**Kick-off: screened Cat6 RJ45 patch cord**

Customers who run network racks beside drives and radio equipment want a short screened Cat6 patch cord, red, with an RJ45 plug at each end. Technicians re-patch it by hand with the rack live. We plan 500,000 cords a year.

Needs:
- 1.0 to 1.3 m from tip to tip, and at most 50 g.
- Category 6 to 250 MHz, 100 ohms, 1 Gbit/s, with the screen earthed at both jacks.
- Power over Ethernet: 57 V, 0.5 A per conductor. Contacts rated 1.5 A.
- A latched plug holds a 75 N pull on the cord. It releases without tools, at 20 N of thumb force or less. 750 matings.
- Ports stand side by side at 14 mm pitch.
- A cord drawn backward through a bundle must not snag by its latch.
- Dry rooms, 0 to 50 °C. Rigid plastics to V-0.
- Packed flat in a 260 mm square bag.
- Factory cost: 1.20 euro or less, packed.

Interfaces, to IEC 60603-7:
- Plug body 11.68 x 6.60 mm. Eight contacts at 1.02 mm pitch, tops 6.02 ±0.13 mm above the latch face.
- Latch 6.10 mm wide to its shoulders, which stand 5.89 mm behind the body's front, then 3.25 mm wide. Nose at most 2.34 mm ahead of the body.
- Jack mouth 11.9 x 6.8 mm. Its catches stand 8.38 mm from the contact-side wall, 4.06 mm apart, and at least 6.0 mm from the end stop. Earthed springs touch the plug's sides.

We have our own presses, wire preparation, soldering, ultrasonic welding, injection moulding and over-moulding, assembly lines and electrical test. Regular suppliers cover die casting, cable, turned parts, plating, tapes, rubber and packaging.

# The design

The jack fixes the plug's outside, so the work is inside it. I need room for eight cores, eight contacts and a screen within 11.68 x 6.60 mm, a cable grip behind them, and a plastic latch that a thumb can bend but a 75 N pull can't release. Half a million cords means a million plugs, so each extra piece in a plug is bought and handled a million times. With 1.20 euro for the packed cord, I let that decide several layouts.

**The cable and its coil**

I buy the cable: four pairs of 26 AWG strands, foil, a drain wire and a red 5.8 mm jacket. At 0.5 A, 1.14 m of this core has about 0.15 ohm and loses 0.5² x 0.15 = 0.04 W. 24 AWG would run cooler, but it adds 0.076 mm² of copper in each of eight cores, about 6 g over the cord. That takes 45 g to 51 g, past the limit.

I set the length at 1.14 m. The free cable, about 1.06 m, would make a single ring 340 mm across, too big for the bag. About one and two-thirds turns lie within some 230 mm, and two twist ties hold them.

**Eight cores under eight blades**

Soldering sixteen joints a cord is too slow for the price. Contacts that pierce the insulation need only a press stroke, provided each core lies exactly under its blade. The cores are 0.95 mm thick and need holes of 1.02 mm. At 1.02 mm pitch, one row of such holes leaves no wall between them. I use two rows 0.9 mm apart, which puts neighbouring holes √(1.02² + 0.9²) = 1.36 mm apart and leaves 0.34 mm of plastic at the front and 0.22 mm at the rear, where the holes are wider. The spacing also helps crosstalk.

A moulded load bar holds the cores. Its front is a low tray that carries them under the blades and backs them while they are pierced. The chamber's roof is low there too, so the bar can't go in upside down.

There are two contacts, one for each row, both stamped from 0.35 mm phosphor bronze and plated with gold over nickel for the 750 matings. Their shanks stand alternately at 4.15 and 2.2 mm from the front. In one line, the 0.33 mm slots would leave 0.69 mm walls; staggered, neighbours in a row have 1.71 mm between them. The short contact's head reaches 3 mm ahead of its shank, so I make it 0.53 mm deep against the long one's 0.29 mm.

**A screen 0.2 mm thick**

The screen has to reach the jack's side springs. A die-cast body would need an insulating insert, and a cast wall of, say, 0.6 mm would cut the plastic beside the cable from 1.1 to 0.7 mm. I choose a shell of 0.2 mm brass, nickel plated, lying in a rebate so that its outside is flush at 11.68 x 6.60 mm. It leaves a progressive die as an open channel and is closed on the housing. A sunken panel keys it lengthwise.

Two tongues hook round the rear edge and run 5.25 mm into the cable's chamber. The drain wire is folded back along the jacket, and the cable clamp presses it bare onto a tongue. Aluminium tape with conductive adhesive holds its tail. This saves a solder joint at each end.

**A latch that must bend and still hold**

The housing is V-0 polycarbonate, moulded with latch and clamp in one. It is tough enough to fold once at the clamp; whether it keeps the latch springy at 50 °C is to be tested. The latch's leaf starts at a nose 1.6 mm ahead of the body, inside the 2.34 mm allowed, which gives it length and a thick root. It bends in two lands about 0.57 mm thick, with a step of about 1.1 mm between them that helps the melt reach the shoulders.

Body and shoulders measure 6.6 + 2.3 = 8.9 mm. To pass catches at 8.38 mm, with 0.2 mm of play in the mouth, the shoulders must sink 0.72 mm. The tab's tip can move 3.4 mm before the housing stops it. I estimate that this sinks the shoulders 0.96 mm. The ramp ahead of them is 25 degrees. As the leaf bends, their corners swing backward, so I lean the faces 0.17 mm forward to let them click into a jack with only 6.0 mm of room.

Under 75 N, with the plug against the mouth's contact-side wall, the shoulders bear on two patches of about 1.02 x 0.52 mm: 75 / 1.06 = 71 MPa on average, above the plastic's yield of 62. The jack's contact springs push the plug the other way, which deepens the patches to 0.72 mm and brings this to 51 MPa. The leaf is squeezed, and because the shoulders lie outside its line, it also bends.

**Gripping the jacket**

A metal ferrule or a separate bar would grip the cable, but it is another million pieces. I mould a clamp standing in a window of the housing instead. The crimp folds it 25 degrees, and its lip snaps 0.3 mm under a ledge. Its tooth then stops about 2.95 mm above the tongues and squeezes jacket and cores solid. The hinge is 0.35 mm thick and 1.3 mm long, so folding strains it by 0.35 x 0.436 / (2 x 1.3) = 6%. Polycarbonate yields near 6% but breaks only far beyond, so it bears this once, and a crimped plug can't be reopened and reused.

**The boot**

Over-moulding a boot would put every cord end into a press. A separate soft TPE boot can be moulded in many cavities and slid on. At 13.6 mm wide, it leaves 0.4 mm between neighbours at 14 mm pitch. A hood covers the latch's tip so that it can't hook other cords, and is soft enough to press through. A hook drops into the clamp's window, so the boot needs no glue. Four grooves let the tapered tail bend.

**What the processes ask**

The housing needs a two-part mould and a rear slide, so the chamber and the gap under the latch widen rearward, and slots and window open upward. The body's sides and ends have 0.5 degree draft. The comb that guides the jack's springs has ribs 0.46 mm thick, and I keep its grooves only 0.87 mm deep, behind a sloped front end, so that the ribs fill. The load bar is moulded round eight tapered pins. The contacts are flat, so they need no bending. The shell's inside bends equal its thickness.

**Order of assembly**

1. Stitch the contacts into the housing, 1.1 mm above home, clear of the cores' path.
2. Lay on the shell, close its flanges and tuck in its tongues.
3. Cut the cable and thread on both boots, tails facing each other.
4. Strip and flatten the jacket's end, fold back the drain wire and wind on the tape.
5. Sort the cores, slide on the load bar and trim them flush.
6. Push the cable in. One crimp stroke drives the contacts home and folds the clamp.
7. Slide the boot home. Repeat at the other end, test, coil and tie.

**Against the memo**

- Length: met, 1.14 m in 1.0 to 1.3 m.
- Mass: met, 45 g against 50 g, of which 36 g is free cable.
- Category 6 and screen: to be tested. The screen has a continuous path to both jacks.
- Power: to be tested, at the pierced joints with 0.5 A and the contacts' rated 1.5 A, and between neighbouring contacts for 57 V. Once core and load bar have settled under the ram, I estimate that the tines pass the core's middle by about 0.32 mm, just through strands of 0.24 mm radius. The short contact's narrow head adds about 2 milliohms, or 0.5 mW at 0.5 A.
- Jack interface: met at nominal sizes, except that the leaning shoulders stand 5.89 mm back only at their root, and 5.72 mm at their corners. Upright faces may not click into a jack with only 6.0 mm of room, so I ask the buyer, before the housing is released for tooling: is this lean acceptable? The contacts' 6.02 mm depends on the crimp and is to be gauged.
- 75 N pull: not met as drawn. I expect the surface of the leaf's first land to pass the yield of 62 MPa, so it would yield there. Before the housing is released for tooling, leaf and shoulders must be redrawn to carry the pull within 20 N of thumb force, the clamp's grip on the jacket must be worked out for the same 75 N, and a latched plug must hold it in a test.
- Thumb force: to be tested on the redrawn latch. With the leaf as drawn, I expect a few newtons through the hood.
- 750 matings: to be tested on the redrawn latch, once its bending strain is worked out, and with the contacts parting under power.
- Port pitch: met at nominal size, 13.6 mm in 14 mm. If neighbouring plugs shift toward each other by their play in the jacks, 0.18 mm is left, and the boot's moulding tolerance must stay within it.
- Snagging: to be tested.
- Dry rooms, 0 to 50 °C: to be tested, chiefly for creep in the clamp. V-0: not shown. The polycarbonate is a V-0 grade, but the rating holds only down to a listed thickness, which must be checked against the 0.35 mm hinge and the load bar's 0.22 mm walls.
- Bag: met, about 230 mm in 260 mm.
- Cost: not costed. Pieces, labour and packing must be summed against 1.20 euro before tools are ordered.

Some weak spots remain. The comb is shallow, so it guides the jack's springs less deeply than tall ribs would. The clamp's lip is small: if the cable pushes back with 80 N, 7.6 x 0.3 mm carries 35 MPa, a pull on the cord adds to that, and its corners will bed in. That stays open: the lip must be made deeper, or shown to hold both loads at 50 °C, before the housing is released. The boot's wall is only about 0.6 mm in its last two grooves. The hood reaches 5.5 mm beyond the plug's latch face, so port rows whose latches face each other need at least twice that, 11 mm, between the plugs' latch faces. Whether there are such rows is a question for the buyer.

design.py (build123d, millimetres) builds the pieces and their assembly, and ends with product, the parts list, where each made piece names the folder of its shop programs. Its other words: bodies: what moves as one, the first standing still; joins: how the copies of a body hold; flexible: thin and springy; cables: drawn only; order: each copy with the way it comes from, and how far; show: about six seconds of the product at work; stands: false if it is held, hung or bolted down; mounted: what a wall, door or bench holds; set: formed after fitting; in_place: wound, tied or threaded where it sits; limbs: a latch, tab or flap that bends as part of its piece; yearly: how many are made in a year; spec: the ratings, loads, sizes and flows of such a product; tools: tool points with their payload.

FILE: design.py
"""Cat6 patch cord with two shielded RJ45 plugs, coiled and tied."""
from functools import cache
from math import dist, pi, radians, tan

from build123d import *


# A plug's pieces share one origin: x runs back from the body's front, z rises from the latch side to the contact side.
# Mating face, to IEC 60603-7 (RJ45, 8P8C)
PLUG_W, PLUG_H = 11.68, 6.6
PINS, PITCH, CONTACT_TOP = 8, 1.02, 6.02
LATCH_W, TAB_W, SHOULDER_X = 6.1, 3.25, 5.89
NOSE = 1.6

# Housing
PLUG_L, STEP_X, REAR_H = 21.75, 13.5, 8.3  # the rear step lies inside the boot
AXIS = REAR_H / 2
PARTING, DRAFT = 1.3, 0.5
SLOPE = tan(radians(DRAFT))
BLOCK_L, EDGE_R = 5.8, 0.3  # the bare contact block ahead of the shell
GROOVE_W, GROOVE_L, GROOVE_Z = 0.56, 5.0, 5.73  # the ribs reach the full face; the grooves are shallow so that the ribs fill
SCOOP = 0.45  # each groove falls away ahead of its blade, under the jack's spring
OVERBEND = 5  # room to close the shell's flanges past square
ROWS = (3.65, 2.75)  # odd cores lie high and even cores low, against crosstalk
MOUTH_W, MOUTH_TOP, THROAT_TOP, FLOOR, FLARE = 9.1, 6.6, 5.35, 1.45, 0.5  # the cable's chamber

# Latch, part of the housing: a leaf from the nose to the shoulders, then a stiff tab
NOSE_H, TIP_R, SHOULDER_H, SHOULDER_L = 1.05, 0.5, 2.3, 0.6
RAKE = 0.17  # the shoulders lean forward, so that their corners swing clear of a catch 6.0 deep
# The leaf's faces as (x, z): two lands 0.57 thick bend, and a step between them feeds the melt
LEAF_IN = [(0.9, -0.48), (2.5, -0.52), (2.9, -1.0), (SHOULDER_X, -1.15)]
LEAF_OUT = [(1.4, -NOSE_H), (1.9, -1.6), (3.65, -1.62), (SHOULDER_X - RAKE - SHOULDER_L, -SHOULDER_H)]
LEAF_R, BLEND_R, CHANNEL_X, CHANNEL_Z = 0.5, 1.0, 2.5, 0.22
ROOT = [LEAF_IN[0], (-0.6, -0.47), (-0.6, -0.4), (-0.6, 0.1), (0.3, 0.2), (CHANNEL_X, CHANNEL_Z)]  # long blends from nose to leaf and body
TAB_T, TIP_T, TAB_ANGLE, LATCH_END, LATCH_TRAVEL = 1.3, 1.05, 12, 15.0, 15.5

# Jacket clamp, part of the housing
WINDOW_L, WINDOW_W = 5.3, 8.4
LEDGE_X = STEP_X + WINDOW_L
HINGE_T, HINGE_L, FLEX_T = 0.35, 1.3, 0.5
CLAMP_W, CLAMP_T, CLAMP_FOLD, LIP, TAIL = 7.6, 1.1, 25, 0.3, 0.5

# Load bar: its front is a low, narrow tray that carries the cores under the contacts, and goes in one way only
BAR_X, BAR_Z, BAR_L, BAR_W, BAR_H, BAR_PLAY = 1.05, 3.2, 7.0, 8.7, 2.9, 0.05
HOLE_D, BAR_SLOT, CORNER = 1.02, 0.5, (1.0, 1.3)  # two corners are cut away, so the outer cores lie in open clips
TRAY_END, TRAY_Y, TRAY_H = 5.5, 3.6, 1.85
CRADLE_Y = 4.05  # the floor runs on under the last core, and backs it against the tines
BAR_LOW, BAR_END = BAR_Z - BAR_H / 2, BAR_X + BAR_L

# Contacts
CONTACT_T, HEAD_X, HEAD_L, HEAD_R = 0.35, 0.45, 4.5, 0.25
HEAD_Z = (5.49, GROOVE_Z)  # a short contact's head reaches far ahead of its shank, so it is deeper and lies in a seat
SHANK_X, SHANK_L = (4.15, 2.2), 1.4  # narrow two-tined shanks, odd behind even, keep the walls between the slots thick
SLOT_W = 0.33  # the slot grips the blade's faces, and the barbs bite into its ends
BARB, BARB_L, EYE_D, EYE_Z = 0.1, 0.4, 0.6, 5.3
BARB_Z = ((5.1, 4.3), (5.3, 4.5))  # until the crimp, the lower barbs hold a blade 1.1 higher, clear of its core
TINE_W, TINE_L, POINT_L, PIERCE = 0.55, 1.1, 0.7, 0.5  # the points go right through the strands once the ram has seated core and load bar

# Shell
SHEET, BEND_R, GAP = 0.2, 0.2, 0.1
SHELL_X, BAND_END, WALL_TOP = BLOCK_L + GAP, STEP_X - GAP, 5.95
NOTCH_W, NOTCH_END = LATCH_W + 2 * GAP, 17.0  # lets the latch down
PANEL_X, PANEL_W, PANEL_DROP, PANEL_ANGLE, SLIT = 9.2, 8.4, 0.5, 60, 0.25
SLIT_END = PANEL_X + 2 * SLIT
TONGUE_X, TONGUE_W = 16.5, 2.9  # two tongues reach into the chamber, under the jacket clamp

# Boot; a row is (distance from its front, width, height, corner radius)
BOOT_X, BOOT_L = 13.6, 23.5
BOOT_END = BOOT_X + BOOT_L
BOOT_ROWS = [(0, 13.6, 10.3, 1.1), (8.5, 13.2, 10.1, 1.2), (13.0, 12.2, 9.2, 1.6), (20.4, 8.6, 7.6, 3.2)]
COLLAR_D, NECK_D = 7.6, 7.2
FLEXES, FLEX_X, FLEX_W, FLEX_DEPTH, RIB_PITCH = 4, 13.0, 1.0, 0.6, 2.3
GRIPS, GRIP_X, GRIP_W, GRIP_H = 3, 7.2, 1.0, 0.3
HOOD_Z, HOOD_L, HOOD_R, HOOD_WALL = -1.0, 7.5, 4.5, 0.8
POCKET_END, FUNNEL = 22.2, [(22.2, 9.7, 6.8, 2.0), (28.0, 7.0, 6.2, 2.0)]
BORE_D, LEAD_IN = (6.05, 5.85), 0.3  # the bore slides on the jacket
HOOK_H, HOOK_W = 0.7, 7.0

# Cable
CABLE_D = 5.8
JACKET_X, FOIL_X, FOIL_L, FOIL_T = 14.0, 19.2, 8.0, 0.05
# The jacket as the plug flattens it: (x, underside, top) at its end, under the clamp and in the mouth
SQUEEZE = [(JACKET_X, 1.7, 5.3), (17.9, 1.7, 5.0), (FOIL_X, 1.73, 6.5), (POCKET_END, 1.7, 6.55)]
ROUND_X, JACKET_END = 24.5, BOOT_END + 1.6
CORE_D, CORE_GRID, CORE_Z, DRAIN_D = 0.95, 1.15, 3.5, 0.45
DRAIN = [(JACKET_X, 2.9, 3.2), (JACKET_X, 2.2, 1.92), (17.9, 1.3, 1.9), (PLUG_L, 0.4, 2.0)]
CORES = {  # T568B, pins 1 to 8
    "White-orange core": "#f3d3b5", "Orange core": "#e8761c", "White-green core": "#cfe8d2", "Blue core": "#1d55b8",
    "White-blue core": "#cddcf2", "Green core": "#12895a", "White-brown core": "#e0d2c4", "Brown core": "#6b4226"}

# The coil: each plug's (tail, heading, rise, roll), the two turns at each tie, and the centre line; 1.14 m from tip to tip
LAYS = [((12.4, -74, 10.5), 166.5, 2.2, -57), ((90.6, 64.2, 6.4), 128.5, 0.8, 90)]
NEAR_PAIR = (11.4, -73.75, 10.45), (11.6, -72.3, 4.2)
FAR_PAIR = (78, 72.5, 4.2), (82.2, 76.8, 4.2)
COIL = [
    (-2, -71.8, 9.6), (-18, -68, 8), (-52, -50.5, 5), (-86, -14, 3.2), (-97.5, 27, 3), (-82, 76.5, 3),
    (-39, 112, 3), (-8, 118.5, 3), (23, 115.5, 3), (56, 96.5, 3.3), FAR_PAIR[0], (92.5, 42, 3.2),
    (95.5, 0, 3), (76, -38, 3), (43, -62, 3), (25, -69, 3.2), NEAR_PAIR[1], (-17, -72.5, 3.3), (-51, -63, 3),
    (-85, -38.5, 3), (-106.5, 0, 3), (-101.5, 61, 3), (-63, 114, 3), (-8, 130.5, 3), (47, 114, 3),
    (68.5, 93.5, 3.2), FAR_PAIR[1]]
PLUGS = [Pos(tail) * Rot(Z=heading) * Rot(Y=rise) * Rot(X=roll) * Pos(-BOOT_END, 0, -AXIS) for tail, heading, rise, roll in LAYS]

# Twist ties: a knot, and the loose ends that leave it
TIE_D, TIE_END_D, KNOT_D = 1.3, 1.1, 1.8
TIE_BITE = 0.15  # twisted tight, a tie dents the soft jacket and so stays in place
NEAR_KNOT, NEAR_ENDS = (11, -74.5, 1.3), [[(3, -75.2, 0.9), (-5.8, -77.8, 1)]]
FAR_KNOT, FAR_ENDS = (83.2, 77.5, 7.6), [[(80, 78, 10.3), (73, 82, 12)], [(85.3, 77, 8.3)]]

ON_START, ON_BASE = (Align.MIN, Align.CENTER, Align.MIN), (Align.CENTER, Align.CENTER, Align.MIN)


def spot(plug, x, y=0, z=AXIS):
    """A point of a plug, in the product."""
    return (plug * Pos(x, y, z)).position


def way(plug, x, y, z):
    """A direction of a plug, in the product."""
    return spot(plug, x, y, z) - plug.position


def across(x):
    """The plane across the plug at x, centred on the cable."""
    return Plane((x, 0, AXIS), x_dir=(0, 1, 0), z_dir=(1, 0, 0))


def pin(n):
    """y of contact n (0 to 7), and the height of its core."""
    return (n - (PINS - 1) / 2) * PITCH, ROWS[n % 2]


def tab_z(x):
    """The inner face of the latch's tab."""
    return LEAF_IN[-1][1] - (x - SHOULDER_X) * tan(radians(TAB_ANGLE))


def floor(x):
    """The drafted floor of the cable's chamber."""
    return FLOOR + (BAR_LOW - BAR_PLAY - FLOOR) * (PLUG_L - x) / (PLUG_L - BAR_X)


def roof(x):
    """The chamber's roof along the window, which funnels the jacket."""
    return THROAT_TOP + (MOUTH_TOP - THROAT_TOP) * (x - STEP_X) / WINDOW_L


def round_off(sketch, corners, radius):
    """Fillets the sketch's corners at these points."""
    fillet([sketch.vertices().sort_by_distance(corner)[0] for corner in corners], radius)


@cache
def chamber():
    """The room for tray, load bar and jacket: it widens in steps, each with a ramp, and is drafted and flared to the rear."""
    y, z = pin(PINS - 1)[0] + HOLE_D / 2, ROWS[0] + HOLE_D / 2
    ramp, step, rear, lean = GROOVE_L - GAP, TRAY_END - GAP, PLUG_L + FLARE, GROOVE_L * SLOPE
    high = BAR_Z + BAR_H / 2 + BAR_PLAY
    with BuildPart() as room:
        with BuildSketch(Plane.XZ):
            Polygon((BAR_X, floor(BAR_X)), (rear, floor(rear)), (rear, MOUTH_TOP + 2 * FLARE), (PLUG_L - FLARE, MOUTH_TOP + lean), (LEDGE_X, MOUTH_TOP),
                    (STEP_X, THROAT_TOP), (BAR_END + 3, THROAT_TOP - lean), (BAR_END, high + lean), (step, high), (ramp, z + lean), (BAR_X, z), align=None)
        extrude(amount=MOUTH_W, both=True)
        with BuildSketch():
            Polygon((BAR_X, -BAR_W / 2), (rear, -MOUTH_W / 2), (rear, MOUTH_W / 2), (step, BAR_W / 2 + BAR_PLAY), (ramp, y + lean), (BAR_X, y), align=None)
        extrude(amount=REAR_H, mode=Mode.INTERSECT)
    return room.part


@cache
def latch_gap():
    """The drafted room that the latch is pressed into; its floor stops the tab."""
    rear = PLUG_L + FLARE
    with BuildPart() as gap:
        with BuildSketch(Plane.XZ) as side:
            with BuildLine():
                Bezier(*ROOT)
                Polyline(*LEAF_IN, (rear, tab_z(rear)), (rear, CHANNEL_Z + (rear - CHANNEL_X) * SLOPE), ROOT[-1])
            make_face()
            round_off(side, LEAF_IN[1:3], LEAF_R)
        extrude(amount=LATCH_W / 2, both=True)
    return gap.part


@cache
def clamp(fold):
    """The jacket clamp: hinge, bead, springy neck and an upright prop. Folded, it is a V whose point bites the jacket.
    The neck gives as the prop's lip slides down the window's wall, then the prop's notch snaps onto the ledge."""
    hinge = Pos(STEP_X + HINGE_L / 2, 0, roof(STEP_X + HINGE_L / 2) + HINGE_T / 2)

    def turned(points, angle):
        return [(p.X, p.Z) for p in (spot(hinge * Rot(Y=angle) * hinge.inverse(), x, 0, z) for x, z in points)]

    lip, notch, tail = turned([(LEDGE_X + LIP, MOUTH_TOP), (LEDGE_X, MOUTH_TOP), (LEDGE_X, MOUTH_TOP + TAIL)], -CLAMP_FOLD)
    lean = GROOVE_L * SLOPE
    bead, heel = STEP_X + HINGE_L, lip[0] + lean
    neck, prop = bead + CLAMP_T + 2 * lean, heel - CLAMP_T
    back = [(prop - lean, FLEX_T), (neck, FLEX_T), (neck - lean, CLAMP_T), (bead + lean, CLAMP_T), (bead, HINGE_T)]
    flap = [(bead, roof(bead)), (heel, roof(heel)), lip, notch, tail, (prop, tail[1]), *[(x, roof(x) + t) for x, t in back]]
    with BuildPart() as jaw:
        with BuildSketch(Plane.XZ):
            Polygon((STEP_X, THROAT_TOP), *turned(flap, fold), (STEP_X, THROAT_TOP + HINGE_T), align=None)
        extrude(amount=CLAMP_W / 2, both=True)
    return jaw.part


@cache
def make_housing(fold=CLAMP_FOLD):
    with BuildPart() as housing:
        # Contact block at full size; waist and rear step set back by the shell's thickness
        for start, end, back, top in ((0, BLOCK_L, 0, PLUG_H), (BLOCK_L, STEP_X, SHEET, PLUG_H - SHEET), (STEP_X, PLUG_L, SHEET, REAR_H)):
            with BuildSketch(Plane.YZ.offset(start)) as section:
                side = [(PLUG_W / 2 - back - abs(z - PARTING) * SLOPE, z) for z in (back, PARTING, top)]
                Polygon(*side, *[(-y, z) for y, z in side[::-1]], align=None)
                levels = section.vertices().group_by(Axis.Y)
                fillet(levels[0] + levels[-1], EDGE_R)
            extrude(amount=end - start)
        # Drafted ends, with lead-ins for the jack and the boot
        with BuildSketch(Plane.XZ):
            for x, inward, top in ((0, 1, PLUG_H), (PLUG_L, -1, REAR_H)):
                lean = (top - PARTING) * SLOPE
                Polygon(*[(x, PARTING), (x + inward * lean, top - EDGE_R), (x + inward * (lean + EDGE_R), top), (x, top)][::inward], align=None)
        extrude(amount=PLUG_W, both=True, mode=Mode.SUBTRACT)
        # Recess for the shell's panel, and slopes under its flanges
        with Locations((BLOCK_L, 0, PLUG_H - SHEET - PANEL_DROP)):
            Box(PANEL_X + SHEET - BLOCK_L, PANEL_W + SLIT, PLUG_H, align=ON_START, mode=Mode.SUBTRACT)
        with BuildSketch(Plane.YZ.offset(BLOCK_L)):
            rail = (PLUG_W - LATCH_W) / 2 - SHEET - EDGE_R
            Polygon((LATCH_W / 2, SHEET), (LATCH_W / 2 + rail, SHEET), (LATCH_W / 2, SHEET + rail * tan(radians(OVERBEND))), align=None)
            mirror(about=Plane.YZ)
        extrude(amount=PLUG_L, mode=Mode.SUBTRACT)
        # Nose and leaf, with a ramp up to the shoulders
        with BuildSketch(Plane.XZ) as side:
            Polygon((-NOSE, PARTING), (-NOSE, -NOSE_H), *LEAF_OUT, (SHOULDER_X - RAKE, -SHOULDER_H), LEAF_IN[-1], (BLOCK_L, PARTING), align=None)
            round_off(side, [(-NOSE, -NOSE_H), LEAF_OUT[1]], LEAF_R)
            round_off(side, LEAF_OUT[::2], BLEND_R)
        extrude(amount=LATCH_W / 2, both=True)
        # Thumb tab
        with BuildSketch(Plane.XZ) as tab:
            corners = [(x, tab_z(x) - t) for x, t in ((SHOULDER_X + TAB_T, TAB_T), (LATCH_END, TIP_T), (LATCH_END, 0))]
            Polygon(LEAF_OUT[-1], *corners, LEAF_IN[-1], align=None)
            round_off(tab, corners[1:2], TIP_R)
        extrude(amount=TAB_W / 2, both=True)
        add([latch_gap(), chamber()], mode=Mode.SUBTRACT)
        # Comb that guides the jack's springs, seats for the short contacts' heads, and contact slots down to the load bar
        with BuildSketch(*[Plane.XZ.offset(pin(n)[0]) for n in range(PINS)]):
            Polygon((0, GROOVE_Z - SCOOP), (HEAD_X, GROOVE_Z), (GROOVE_L, GROOVE_Z), (GROOVE_L, PLUG_H), (0, PLUG_H), align=None)
        extrude(amount=GROOVE_W / 2, both=True, mode=Mode.SUBTRACT)
        with Locations(*[(0, pin(n)[0], HEAD_Z[0]) for n in range(0, PINS, 2)]):
            Box(GROOVE_L, SLOT_W, PLUG_H, align=ON_START, mode=Mode.SUBTRACT)
        with Locations(*[(SHANK_X[n % 2], pin(n)[0], BAR_Z) for n in range(PINS)]):
            Box(SHANK_L, SLOT_W, PLUG_H, align=ON_BASE, mode=Mode.SUBTRACT)
        # Window and jacket clamp
        with Locations((STEP_X, 0, AXIS)):
            Box(WINDOW_L, WINDOW_W, REAR_H, align=ON_START, mode=Mode.SUBTRACT)
        add(clamp(fold))
    return housing.part


def core_holes():
    """The load bar's holes, which narrow toward the front and centre the cores there."""
    with BuildPart() as holes:
        with BuildSketch(Plane.YZ.offset(BAR_X)):
            with Locations(*map(pin, range(PINS))):
                Circle(HOLE_D / 2)
        extrude(amount=BAR_L, taper=-DRAFT)
    return holes.part


def make_load_bar():
    with BuildPart() as bar:
        with BuildSketch(Plane.YZ.offset(BAR_END)):
            with Locations((0, BAR_Z)):
                half = [(BAR_W / 2 - CORNER[0], -BAR_H / 2), (BAR_W / 2, CORNER[1] - BAR_H / 2), (BAR_W / 2, BAR_H / 2)]
                Polygon(*half, *[(-y, -z) for y, z in half], align=None)
            with Locations((CRADLE_Y / 2, BAR_LOW)):
                Rectangle(CRADLE_Y, ROWS[1] - BAR_LOW, align=ON_BASE[1:])
        extrude(amount=-BAR_L, taper=DRAFT)
        add(core_holes(), mode=Mode.SUBTRACT)
        # The tray bares the upper cores and the last one; slots let the long contacts down to the lower cores
        with BuildSketch(Plane.YZ.offset(TRAY_END)):
            Rectangle(2 * PLUG_W, 2 * PLUG_H)
            with Locations((TRAY_Y, BAR_LOW + TRAY_H), (BAR_W / 2, ROWS[1])):
                Rectangle(PLUG_W, PLUG_H, align=Align.MAX, mode=Mode.SUBTRACT)
            with Locations(*map(pin, range(1, PINS, 2))):
                Rectangle(BAR_SLOT, BAR_H, align=ON_BASE[1:])
        extrude(amount=BAR_X - TRAY_END, taper=-DRAFT, mode=Mode.SUBTRACT)
    return bar.part


def contact_outline(row):
    """A contact as (x, z): the head, then the shank with two barbs and a tine on each side."""
    tip, edge, seat = ROWS[row] - PIERCE, SHANK_L / 2, HEAD_Z[row]
    barbs = [point for z in BARB_Z[row] for point in ((edge, z), (edge + BARB, z), (edge, z - BARB_L))]
    half = [(edge, seat), *barbs, (edge, tip + POINT_L), (edge - TINE_W / 2, tip), (edge - TINE_W, tip + POINT_L), (edge - TINE_W, tip + TINE_L)]
    head = [(HEAD_X, seat), (HEAD_X, CONTACT_TOP), (HEAD_X + HEAD_L, CONTACT_TOP), (HEAD_X + HEAD_L, seat)]
    return head + [(SHANK_X[row] + x, z) for x, z in half] + [(SHANK_X[row] - x, z) for x, z in half[::-1]]


@cache
def contact(row):
    with BuildPart() as blade:
        with BuildSketch(Plane.XZ) as outline:
            Polygon(*contact_outline(row), align=None)
            fillet(outline.vertices().group_by(Axis.Y)[-1], HEAD_R)
            with Locations((SHANK_X[row], EYE_Z)):
                Circle(EYE_D / 2, mode=Mode.SUBTRACT)
        extrude(amount=CONTACT_T / 2, both=True)
    return blade.part


def make_short_contact():
    return contact(0)


def make_long_contact():
    return contact(1)


def folded(*points):
    """The section of the shell's sheet, bent along a centre line."""
    with BuildSketch() as section:
        with BuildLine():
            if len(points) > 2:
                FilletPolyline(*points, radius=BEND_R + SHEET / 2)
            else:
                Line(*points)
        trace(line_width=SHEET)
    return section.sketch


def make_shell(closed=True):
    """Stamped as an open channel; its flanges are closed on the bare housing, and its tongues are then tucked in."""
    side, top, low, radius = (PLUG_W - SHEET) / 2, PLUG_H - SHEET / 2, SHEET / 2, BEND_R + SHEET / 2
    saved = (2 - pi / 2) * radius  # what a square bend saves against its corner
    with BuildPart() as shell:
        for start, end, opening in ((SHELL_X, NOTCH_END, NOTCH_W), (NOTCH_END, PLUG_L, GAP)):
            leg = [(side, low), (opening / 2, low)] if closed else [(side, low - side + opening / 2 + saved)]
            with BuildSketch(Plane.YZ.offset(start)):
                add(folded(*[(-y, z) for y, z in leg[::-1]], (-side, top), (side, top), *leg))
            extrude(amount=end - start)
        # The contact side is open over the rear step, and slit for the panel
        with BuildSketch(Plane.XY.offset(WALL_TOP)):
            Rectangle(SLIT_END, PANEL_W + 2 * SLIT, align=ON_START[:2])
            with Locations((BAND_END, 0)):
                Rectangle(PLUG_L, PLUG_W, align=ON_START[:2])
        extrude(amount=PLUG_H, mode=Mode.SUBTRACT)
        # Sunken panel, which keys the shell to the housing
        with BuildSketch(Plane.XZ):
            foot = PANEL_X - PANEL_DROP / tan(radians(PANEL_ANGLE))
            add(folded((SHELL_X + SHEET, top - PANEL_DROP), (foot, top - PANEL_DROP), (PANEL_X, top), (SLIT_END, top)))
        extrude(amount=PANEL_W / 2, both=True)
        # Tongues hook the rear flanges round the housing's floor; the jacket clamp presses the drain wire onto them
        turn = PLUG_L + radius
        hook = [(NOTCH_END, low), (turn, low), *[(x, floor(x) + low) for x in (turn, TONGUE_X)]]
        if closed:
            plane, line = Plane.XZ.offset(-GAP / 2 - TONGUE_W), hook
        else:
            plane = Plane.XY.offset(low - side + GAP / 2 + saved)
            line = [(NOTCH_END, side), (NOTCH_END + sum(map(dist, hook, hook[1:])) - 2 * saved, side)]
        with BuildSketch(plane):
            add(folded(*line))
        mirror(extrude(amount=TONGUE_W), about=Plane.XZ)
    return shell.part


def boot_section(at):
    """The boot's width, height and corner radius at a distance from its front."""
    a, b = next((a, b) for a, b in zip(BOOT_ROWS, BOOT_ROWS[1:]) if at <= b[0])
    return [u + (v - u) * (at - a[0]) / (b[0] - a[0]) for u, v in zip(a[1:], b[1:])]

def dome(length, radius):
    """The hood's shape: half a spheroid that opens at the boot's front."""
    with BuildPart() as hood:
        with BuildSketch(Plane((BOOT_X, 0, HOOD_Z))):
            Ellipse(length, radius)
            Rectangle(length, radius, align=Align.MIN, mode=Mode.INTERSECT)
        revolve(axis=Axis((0, 0, HOOD_Z), (1, 0, 0)))
    return hood.part

@cache
def boot_room():
    """A pocket that tightens on the plug, room for the latch, a funnel and the cable's bore."""
    with BuildPart() as room:
        with BuildSketch(across(BOOT_X)):
            RectangleRounded(PLUG_W, REAR_H, EDGE_R)
        extrude(amount=POCKET_END - BOOT_X, taper=2 * DRAFT)
        add(dome(HOOD_L - HOOD_WALL, HOOD_R - HOOD_WALL))
        for x, *size in FUNNEL:
            with BuildSketch(across(x)):
                RectangleRounded(*size)
        loft()
        with Locations(across(FUNNEL[-1][0])):
            Cone(BORE_D[0] / 2, BORE_D[1] / 2, BOOT_END - FUNNEL[-1][0], align=ON_BASE)
        # Lead-in for the plug
        with BuildSketch(across(BOOT_X)):
            RectangleRounded(PLUG_W + 2 * LEAD_IN, REAR_H + 2 * LEAD_IN, EDGE_R + 2 * LEAD_IN)
        extrude(amount=2 * LEAD_IN, taper=35)
        # A hook that rides up the housing's rear and drops into its window
        with BuildSketch(Plane.XZ):
            edge = LEDGE_X - GAP / 2
            Polygon((edge, REAR_H + HOOK_H), (edge - 5 * HOOK_H, REAR_H + HOOK_H), (edge - HOOK_H, REAR_H - HOOK_H), (edge, REAR_H - HOOK_H), align=None)
        extrude(amount=HOOK_W / 2, both=True, mode=Mode.SUBTRACT)
    return room.part


def make_boot():
    with BuildPart() as boot:
        for at, *size in BOOT_ROWS:
            with BuildSketch(across(BOOT_X + at)):
                RectangleRounded(*size)
        loft(ruled=True)
        with Locations(across(BOOT_X + BOOT_ROWS[-1][0])):
            Cylinder(COLLAR_D / 2, BOOT_L - BOOT_ROWS[-1][0], align=ON_BASE)
        ends = boot.edges().group_by(Axis.X)
        fillet(ends[0] + ends[-1], EDGE_R)
        # Round-cornered grooves that let the tail bend
        for at in (FLEX_X + n * RIB_PITCH for n in range(FLEXES)):
            w, h, r = boot_section(at + FLEX_W / 4)
            with BuildPart(mode=Mode.SUBTRACT) as groove:
                with BuildSketch(across(BOOT_X + at)):
                    Circle(PLUG_W)
                    RectangleRounded(max(w - 2 * FLEX_DEPTH, NECK_D), max(h - 2 * FLEX_DEPTH, NECK_D), r, mode=Mode.SUBTRACT)
                extrude(amount=FLEX_W)
                fillet([edge for end in groove.faces().filter_by(Axis.X) for edge in end.inner_wires()[0].edges()], EDGE_R)
        # Grip ribs on both broad faces
        for at in (GRIP_X + n * RIB_PITCH for n in range(GRIPS)):
            w, h, r = boot_section(at)
            with BuildSketch(Plane.XZ):
                with Locations((BOOT_X + at, AXIS)):
                    SlotOverall(h + 2 * GRIP_H, GRIP_W, rotation=90)
            extrude(amount=w / 2 - 0.8 * r, both=True)
        # Hood over the latch's tip
        add(dome(HOOD_L, HOOD_R))
        add(boot_room(), mode=Mode.SUBTRACT)
        # Lead-in for the cable
        chamfer(boot.faces().sort_by(Axis.X)[-1].inner_wires()[0].edges(), LEAD_IN)
    return boot.part


def sleeve(rows, end, skin=0):
    """A length of the cable that is flattened to these rows at its own girth, and is round again behind them."""
    with BuildPart() as length:
        for x, low, high in rows:
            with BuildSketch(Plane.YZ.offset(x)):
                with Locations((0, (low + high) / 2)):
                    SlotCenterToCenter((CABLE_D - high + low) * pi / 2, high - low + 2 * skin)
        with BuildSketch(across(ROUND_X)):
            Circle(CABLE_D / 2 + skin)
        loft(ruled=True)
        with Locations(across(ROUND_X)):
            Cylinder(CABLE_D / 2 + skin, end - ROUND_X, align=ON_BASE)
    return length.part


def make_cable_end():
    """The jacket inside a plug and its boot, dented by the clamp."""
    with BuildPart() as jacket:
        add(sleeve(SQUEEZE, JACKET_END))
        add([clamp(CLAMP_FOLD), make_drain_wire()], mode=Mode.SUBTRACT)
    return jacket.part


def make_core(n):
    """The stripped end of the core that goes to contact n, trimmed flush with the load bar and pierced by the tines."""
    y, z = pin(n)
    start = (JACKET_X, (n // 2 - 1.5) * CORE_GRID, CORE_Z + (0.5 - n % 2) * CORE_GRID)
    with BuildPart() as core:
        with BuildLine() as path:
            straight = Line((BAR_X, y, z), (BAR_END, y, z))
            Spline(straight @ 1, start, tangents=[(1, 0, 0)] * 2)
        with BuildSketch(Plane(straight @ 0, z_dir=(1, 0, 0))):
            Circle(CORE_D / 2)
        sweep(path=path.wire())
        add(Pos(Y=y) * contact(n % 2), mode=Mode.SUBTRACT)
    return core.part


@cache
def make_drain_wire():
    """Folded back along the jacket's underside: bare on the shell's tongue under the clamp, then taped down by the foil strip."""
    with BuildPart() as wire:
        with BuildLine() as path:
            turn = TangentArc(*DRAIN[:2], tangent=(-1, 0, 0))
            Spline(*DRAIN[1:], tangents=[turn % 1, (1, 0, 0)])
        with BuildSketch(Plane(turn @ 0, z_dir=(-1, 0, 0))):
            Circle(DRAIN_D / 2)
        sweep(path=path.wire())
    return wire.part


def make_foil_strip():
    with BuildPart() as foil:
        add(sleeve(SQUEEZE[2:], FOIL_X + FOIL_L, FOIL_T))
        add(sleeve(SQUEEZE[2:], FOIL_X + FOIL_L), mode=Mode.SUBTRACT)
    return foil.part


def twist_tie(plug, pair, knot, ends):
    """A loop round two turns of the cable behind a plug, with its knot and loose ends."""
    a, b = map(Vector, pair)
    span, along = (b - a).normalized(), way(plug, 1, 0, 0)
    with BuildSketch(Plane((a + b) / 2, span, along - span * span.dot(along))) as bundle:
        SlotCenterToCenter((b - a).length, CABLE_D + TIE_D - 2 * TIE_BITE)
    paths = [(bundle.sketch.wire(), TIE_D), *[(Spline(knot, *end), TIE_END_D) for end in ends]]
    with BuildPart() as tie:
        with Locations(knot):
            Sphere(KNOT_D / 2)
        for path, d in paths:
            with BuildSketch(Plane(path @ 0, z_dir=path % 0)):
                Circle(d / 2)
            sweep(path=path)
    return tie.part


def make_near_tie():
    return twist_tie(PLUGS[0], NEAR_PAIR, NEAR_KNOT, NEAR_ENDS)


def make_far_tie():
    return twist_tie(PLUGS[1], FAR_PAIR, FAR_KNOT, FAR_ENDS)


if __name__ == "__main__":
    assembly = Compound(children=[
        *[plug * make_cable_end() for plug in PLUGS],  # Cable end
        *[plug * make_core(0) for plug in PLUGS],  # White-orange core
        *[plug * make_core(1) for plug in PLUGS],  # Orange core
        *[plug * make_core(2) for plug in PLUGS],  # White-green core
        *[plug * make_core(3) for plug in PLUGS],  # Blue core
        *[plug * make_core(4) for plug in PLUGS],  # White-blue core
        *[plug * make_core(5) for plug in PLUGS],  # Green core
        *[plug * make_core(6) for plug in PLUGS],  # White-brown core
        *[plug * make_core(7) for plug in PLUGS],  # Brown core
        *[plug * make_drain_wire() for plug in PLUGS],  # Drain wire
        *[plug * make_foil_strip() for plug in PLUGS],  # Foil strip
        *[plug * make_load_bar() for plug in PLUGS],  # Load bar
        *[plug * make_housing() for plug in PLUGS],  # Housing
        *[plug * Pos(Y=pin(n)[0]) * make_short_contact() for plug in PLUGS for n in range(0, PINS, 2)],  # Short contact
        *[plug * Pos(Y=pin(n)[0]) * make_long_contact() for plug in PLUGS for n in range(1, PINS, 2)],  # Long contact
        *[plug * make_shell() for plug in PLUGS],  # Shell
        *[plug * make_boot() for plug in PLUGS],  # Boot
        Location() * make_near_tie(),  # Near tie-1
        Location() * make_far_tie(),  # Far tie-1
    ])


def contacts(end):
    """The contacts of plug 1 or 2, by pin."""
    return [f"{('Short', 'Long')[n % 2]} contact-{(end - 1) * PINS // 2 + n // 2 + 1}" for n in range(PINS)]


def joins(end):
    housing, jacket = f"Housing-{end}", f"Cable end-{end}"
    return [
        [housing, jacket, "crimp"], [f"Shell-{end}", housing, "crimp"], [f"Foil strip-{end}", jacket, "glue"],
        [f"Boot-{end}", housing, "snap"],  # its hook lies in the clamp's window
        *[[blade, housing, "press"] for blade in contacts(end)],
        *[[blade, f"{core}-{end}", "crimp"] for blade, core in zip(contacts(end), CORES)]]  # the tines pierce the core


def steps(end):
    """The plug is built first, with its blades lifted; the dressed cable is pushed in, and one crimp stroke sets blades and clamp."""
    front, top = way(PLUGS[end - 1], -1, 0, 0), way(PLUGS[end - 1], 0, 0, 1)
    return [
        {"put": [f"Housing-{end}"], "from": [0, 0, 1], "travel": 20},
        {"put": contacts(end), "from": top, "travel": 6},
        {"put": [f"Shell-{end}"], "from": top, "travel": 15},
        {"group": f"cable {end}", "steps": [
            {"put": [f"{part}-{end}" for part in ("Cable end", "Drain wire", *CORES)]},
            {"put": [f"Foil strip-{end}"], "in_place": "wound"},
            {"put": [f"Load bar-{end}"], "from": front, "travel": 10}]},
        {"put": [f"@cable {end}"], "from": -front, "travel": 25},
        {"put": [f"Boot-{end}"], "from": -front, "travel": 30}]  # threaded on the cable before all else; only its slide home is listed


def latch(end):
    plug, (x, inner), outer = PLUGS[end - 1], LEAF_IN[1], LEAF_OUT[1][1]
    return {"name": f"latch {end}", "of": f"Housing-{end}", "box": [[x, -LATCH_W, -REAR_H], [BOOT_X + HOOD_L, LATCH_W, -GAP]],
            "at": spot(plug, x, 0, (inner + outer) / 2), "axis": way(plug, 0, -1, 0), "range": [0, LATCH_TRAVEL]}


def route():
    """The cable's way from boot to boot, with its direction at each point."""
    near, far = PLUGS
    points = [spot(near, BOOT_END), *map(Vector, COIL), spot(far, BOOT_END)]
    line = Spline(*points, tangents=[way(near, 1, 0, 0), way(far, -1, 0, 0)], tangent_scalars=[1, 1])
    return [["cord", point, line.tangent_at(point)] for point in points]


CABLE, RED = "Cat6 F/UTP patch cable, 4 pairs 26 AWG stranded, 5.8 mm", "#e00c18 plastic"
TIE = {"bought": "twist tie, plastic-covered wire", "finish": "#3a0808 plastic", "material": "PVC", "grams": 0.2, "flexible": True}  # PVC on an iron core
product = {
    "name": "Cat6 RJ45 patch cord",
    "yearly": 500000,
    "pieces": {
        # One bought cable: its eight cores and its drain wire run unbroken from end to end, pin 1 to pin 1
        "Cable end": {"bought": CABLE, "finish": RED, "material": "PVC", "grams": 0.9},
        **{core: {"bought": CABLE, "finish": f"{colour} plastic", "material": "copper", "grams": 0.02, "flexible": True} for core, colour in CORES.items()},
        "Drain wire": {"bought": CABLE, "finish": "tin", "material": "copper", "grams": 0.015, "flexible": True},
        "Foil strip": {"bought": "aluminium foil tape 8 x 0.05 with conductive adhesive", "finish": "aluminium", "material": "aluminium", "flexible": True},
        "Load bar": {"folder": "load_bar", "material": "PC V0", "finish": "clear"},
        "Housing": {"folder": "housing", "material": "PC V0", "finish": "clear", "set": True},
        "Short contact": {"folder": "short_contact", "material": "phosphor bronze", "finish": "gold"},
        "Long contact": {"folder": "long_contact", "material": "phosphor bronze", "finish": "gold"},
        "Shell": {"folder": "shell", "material": "brass C260", "finish": "nickel", "set": True},
        "Boot": {"folder": "boot", "material": "TPE", "finish": RED},
        "Near tie": TIE,
        "Far tie": TIE},
    "bodies": {"cord": ["Cable end-1"]},
    "joins": [*joins(1), *joins(2), ["Near tie-1", "Cable end-1", "tie"]],  # the far tie holds only the cable's free length
    "limbs": [latch(1), latch(2)],
    "cables": [{"d": CABLE_D, "finish": RED, "through": route()}],
    "order": [*steps(1), *steps(2), {"put": ["Near tie-1", "Far tie-1"], "in_place": "tied"}],
    "show": [{"move": {"latch 1": angle, "latch 2": angle}, "seconds": 1.5} for angle in (LATCH_TRAVEL, 0) * 2],
    "stands": False, "mounted": ["Housing-1", "Housing-2"],
    "spec": {
        "mates": [["Housing-1", "RJ45 plug"], ["Housing-2", "RJ45 plug"]],
        "swap": {"pull": way(PLUGS[0], 1, 0, 0), "grip": "Boot-1", "release": "latch 1", "tools": False},
        "amps": {"Short contact-1": 1.5, "Long contact-1": 1.5},
        "loads": [{"on": "Cable end-1", "newtons": 75, "way": way(PLUGS[0], 1, 0, 0)}],
        "grams": 45},  # of which the cable's free length is 36
}
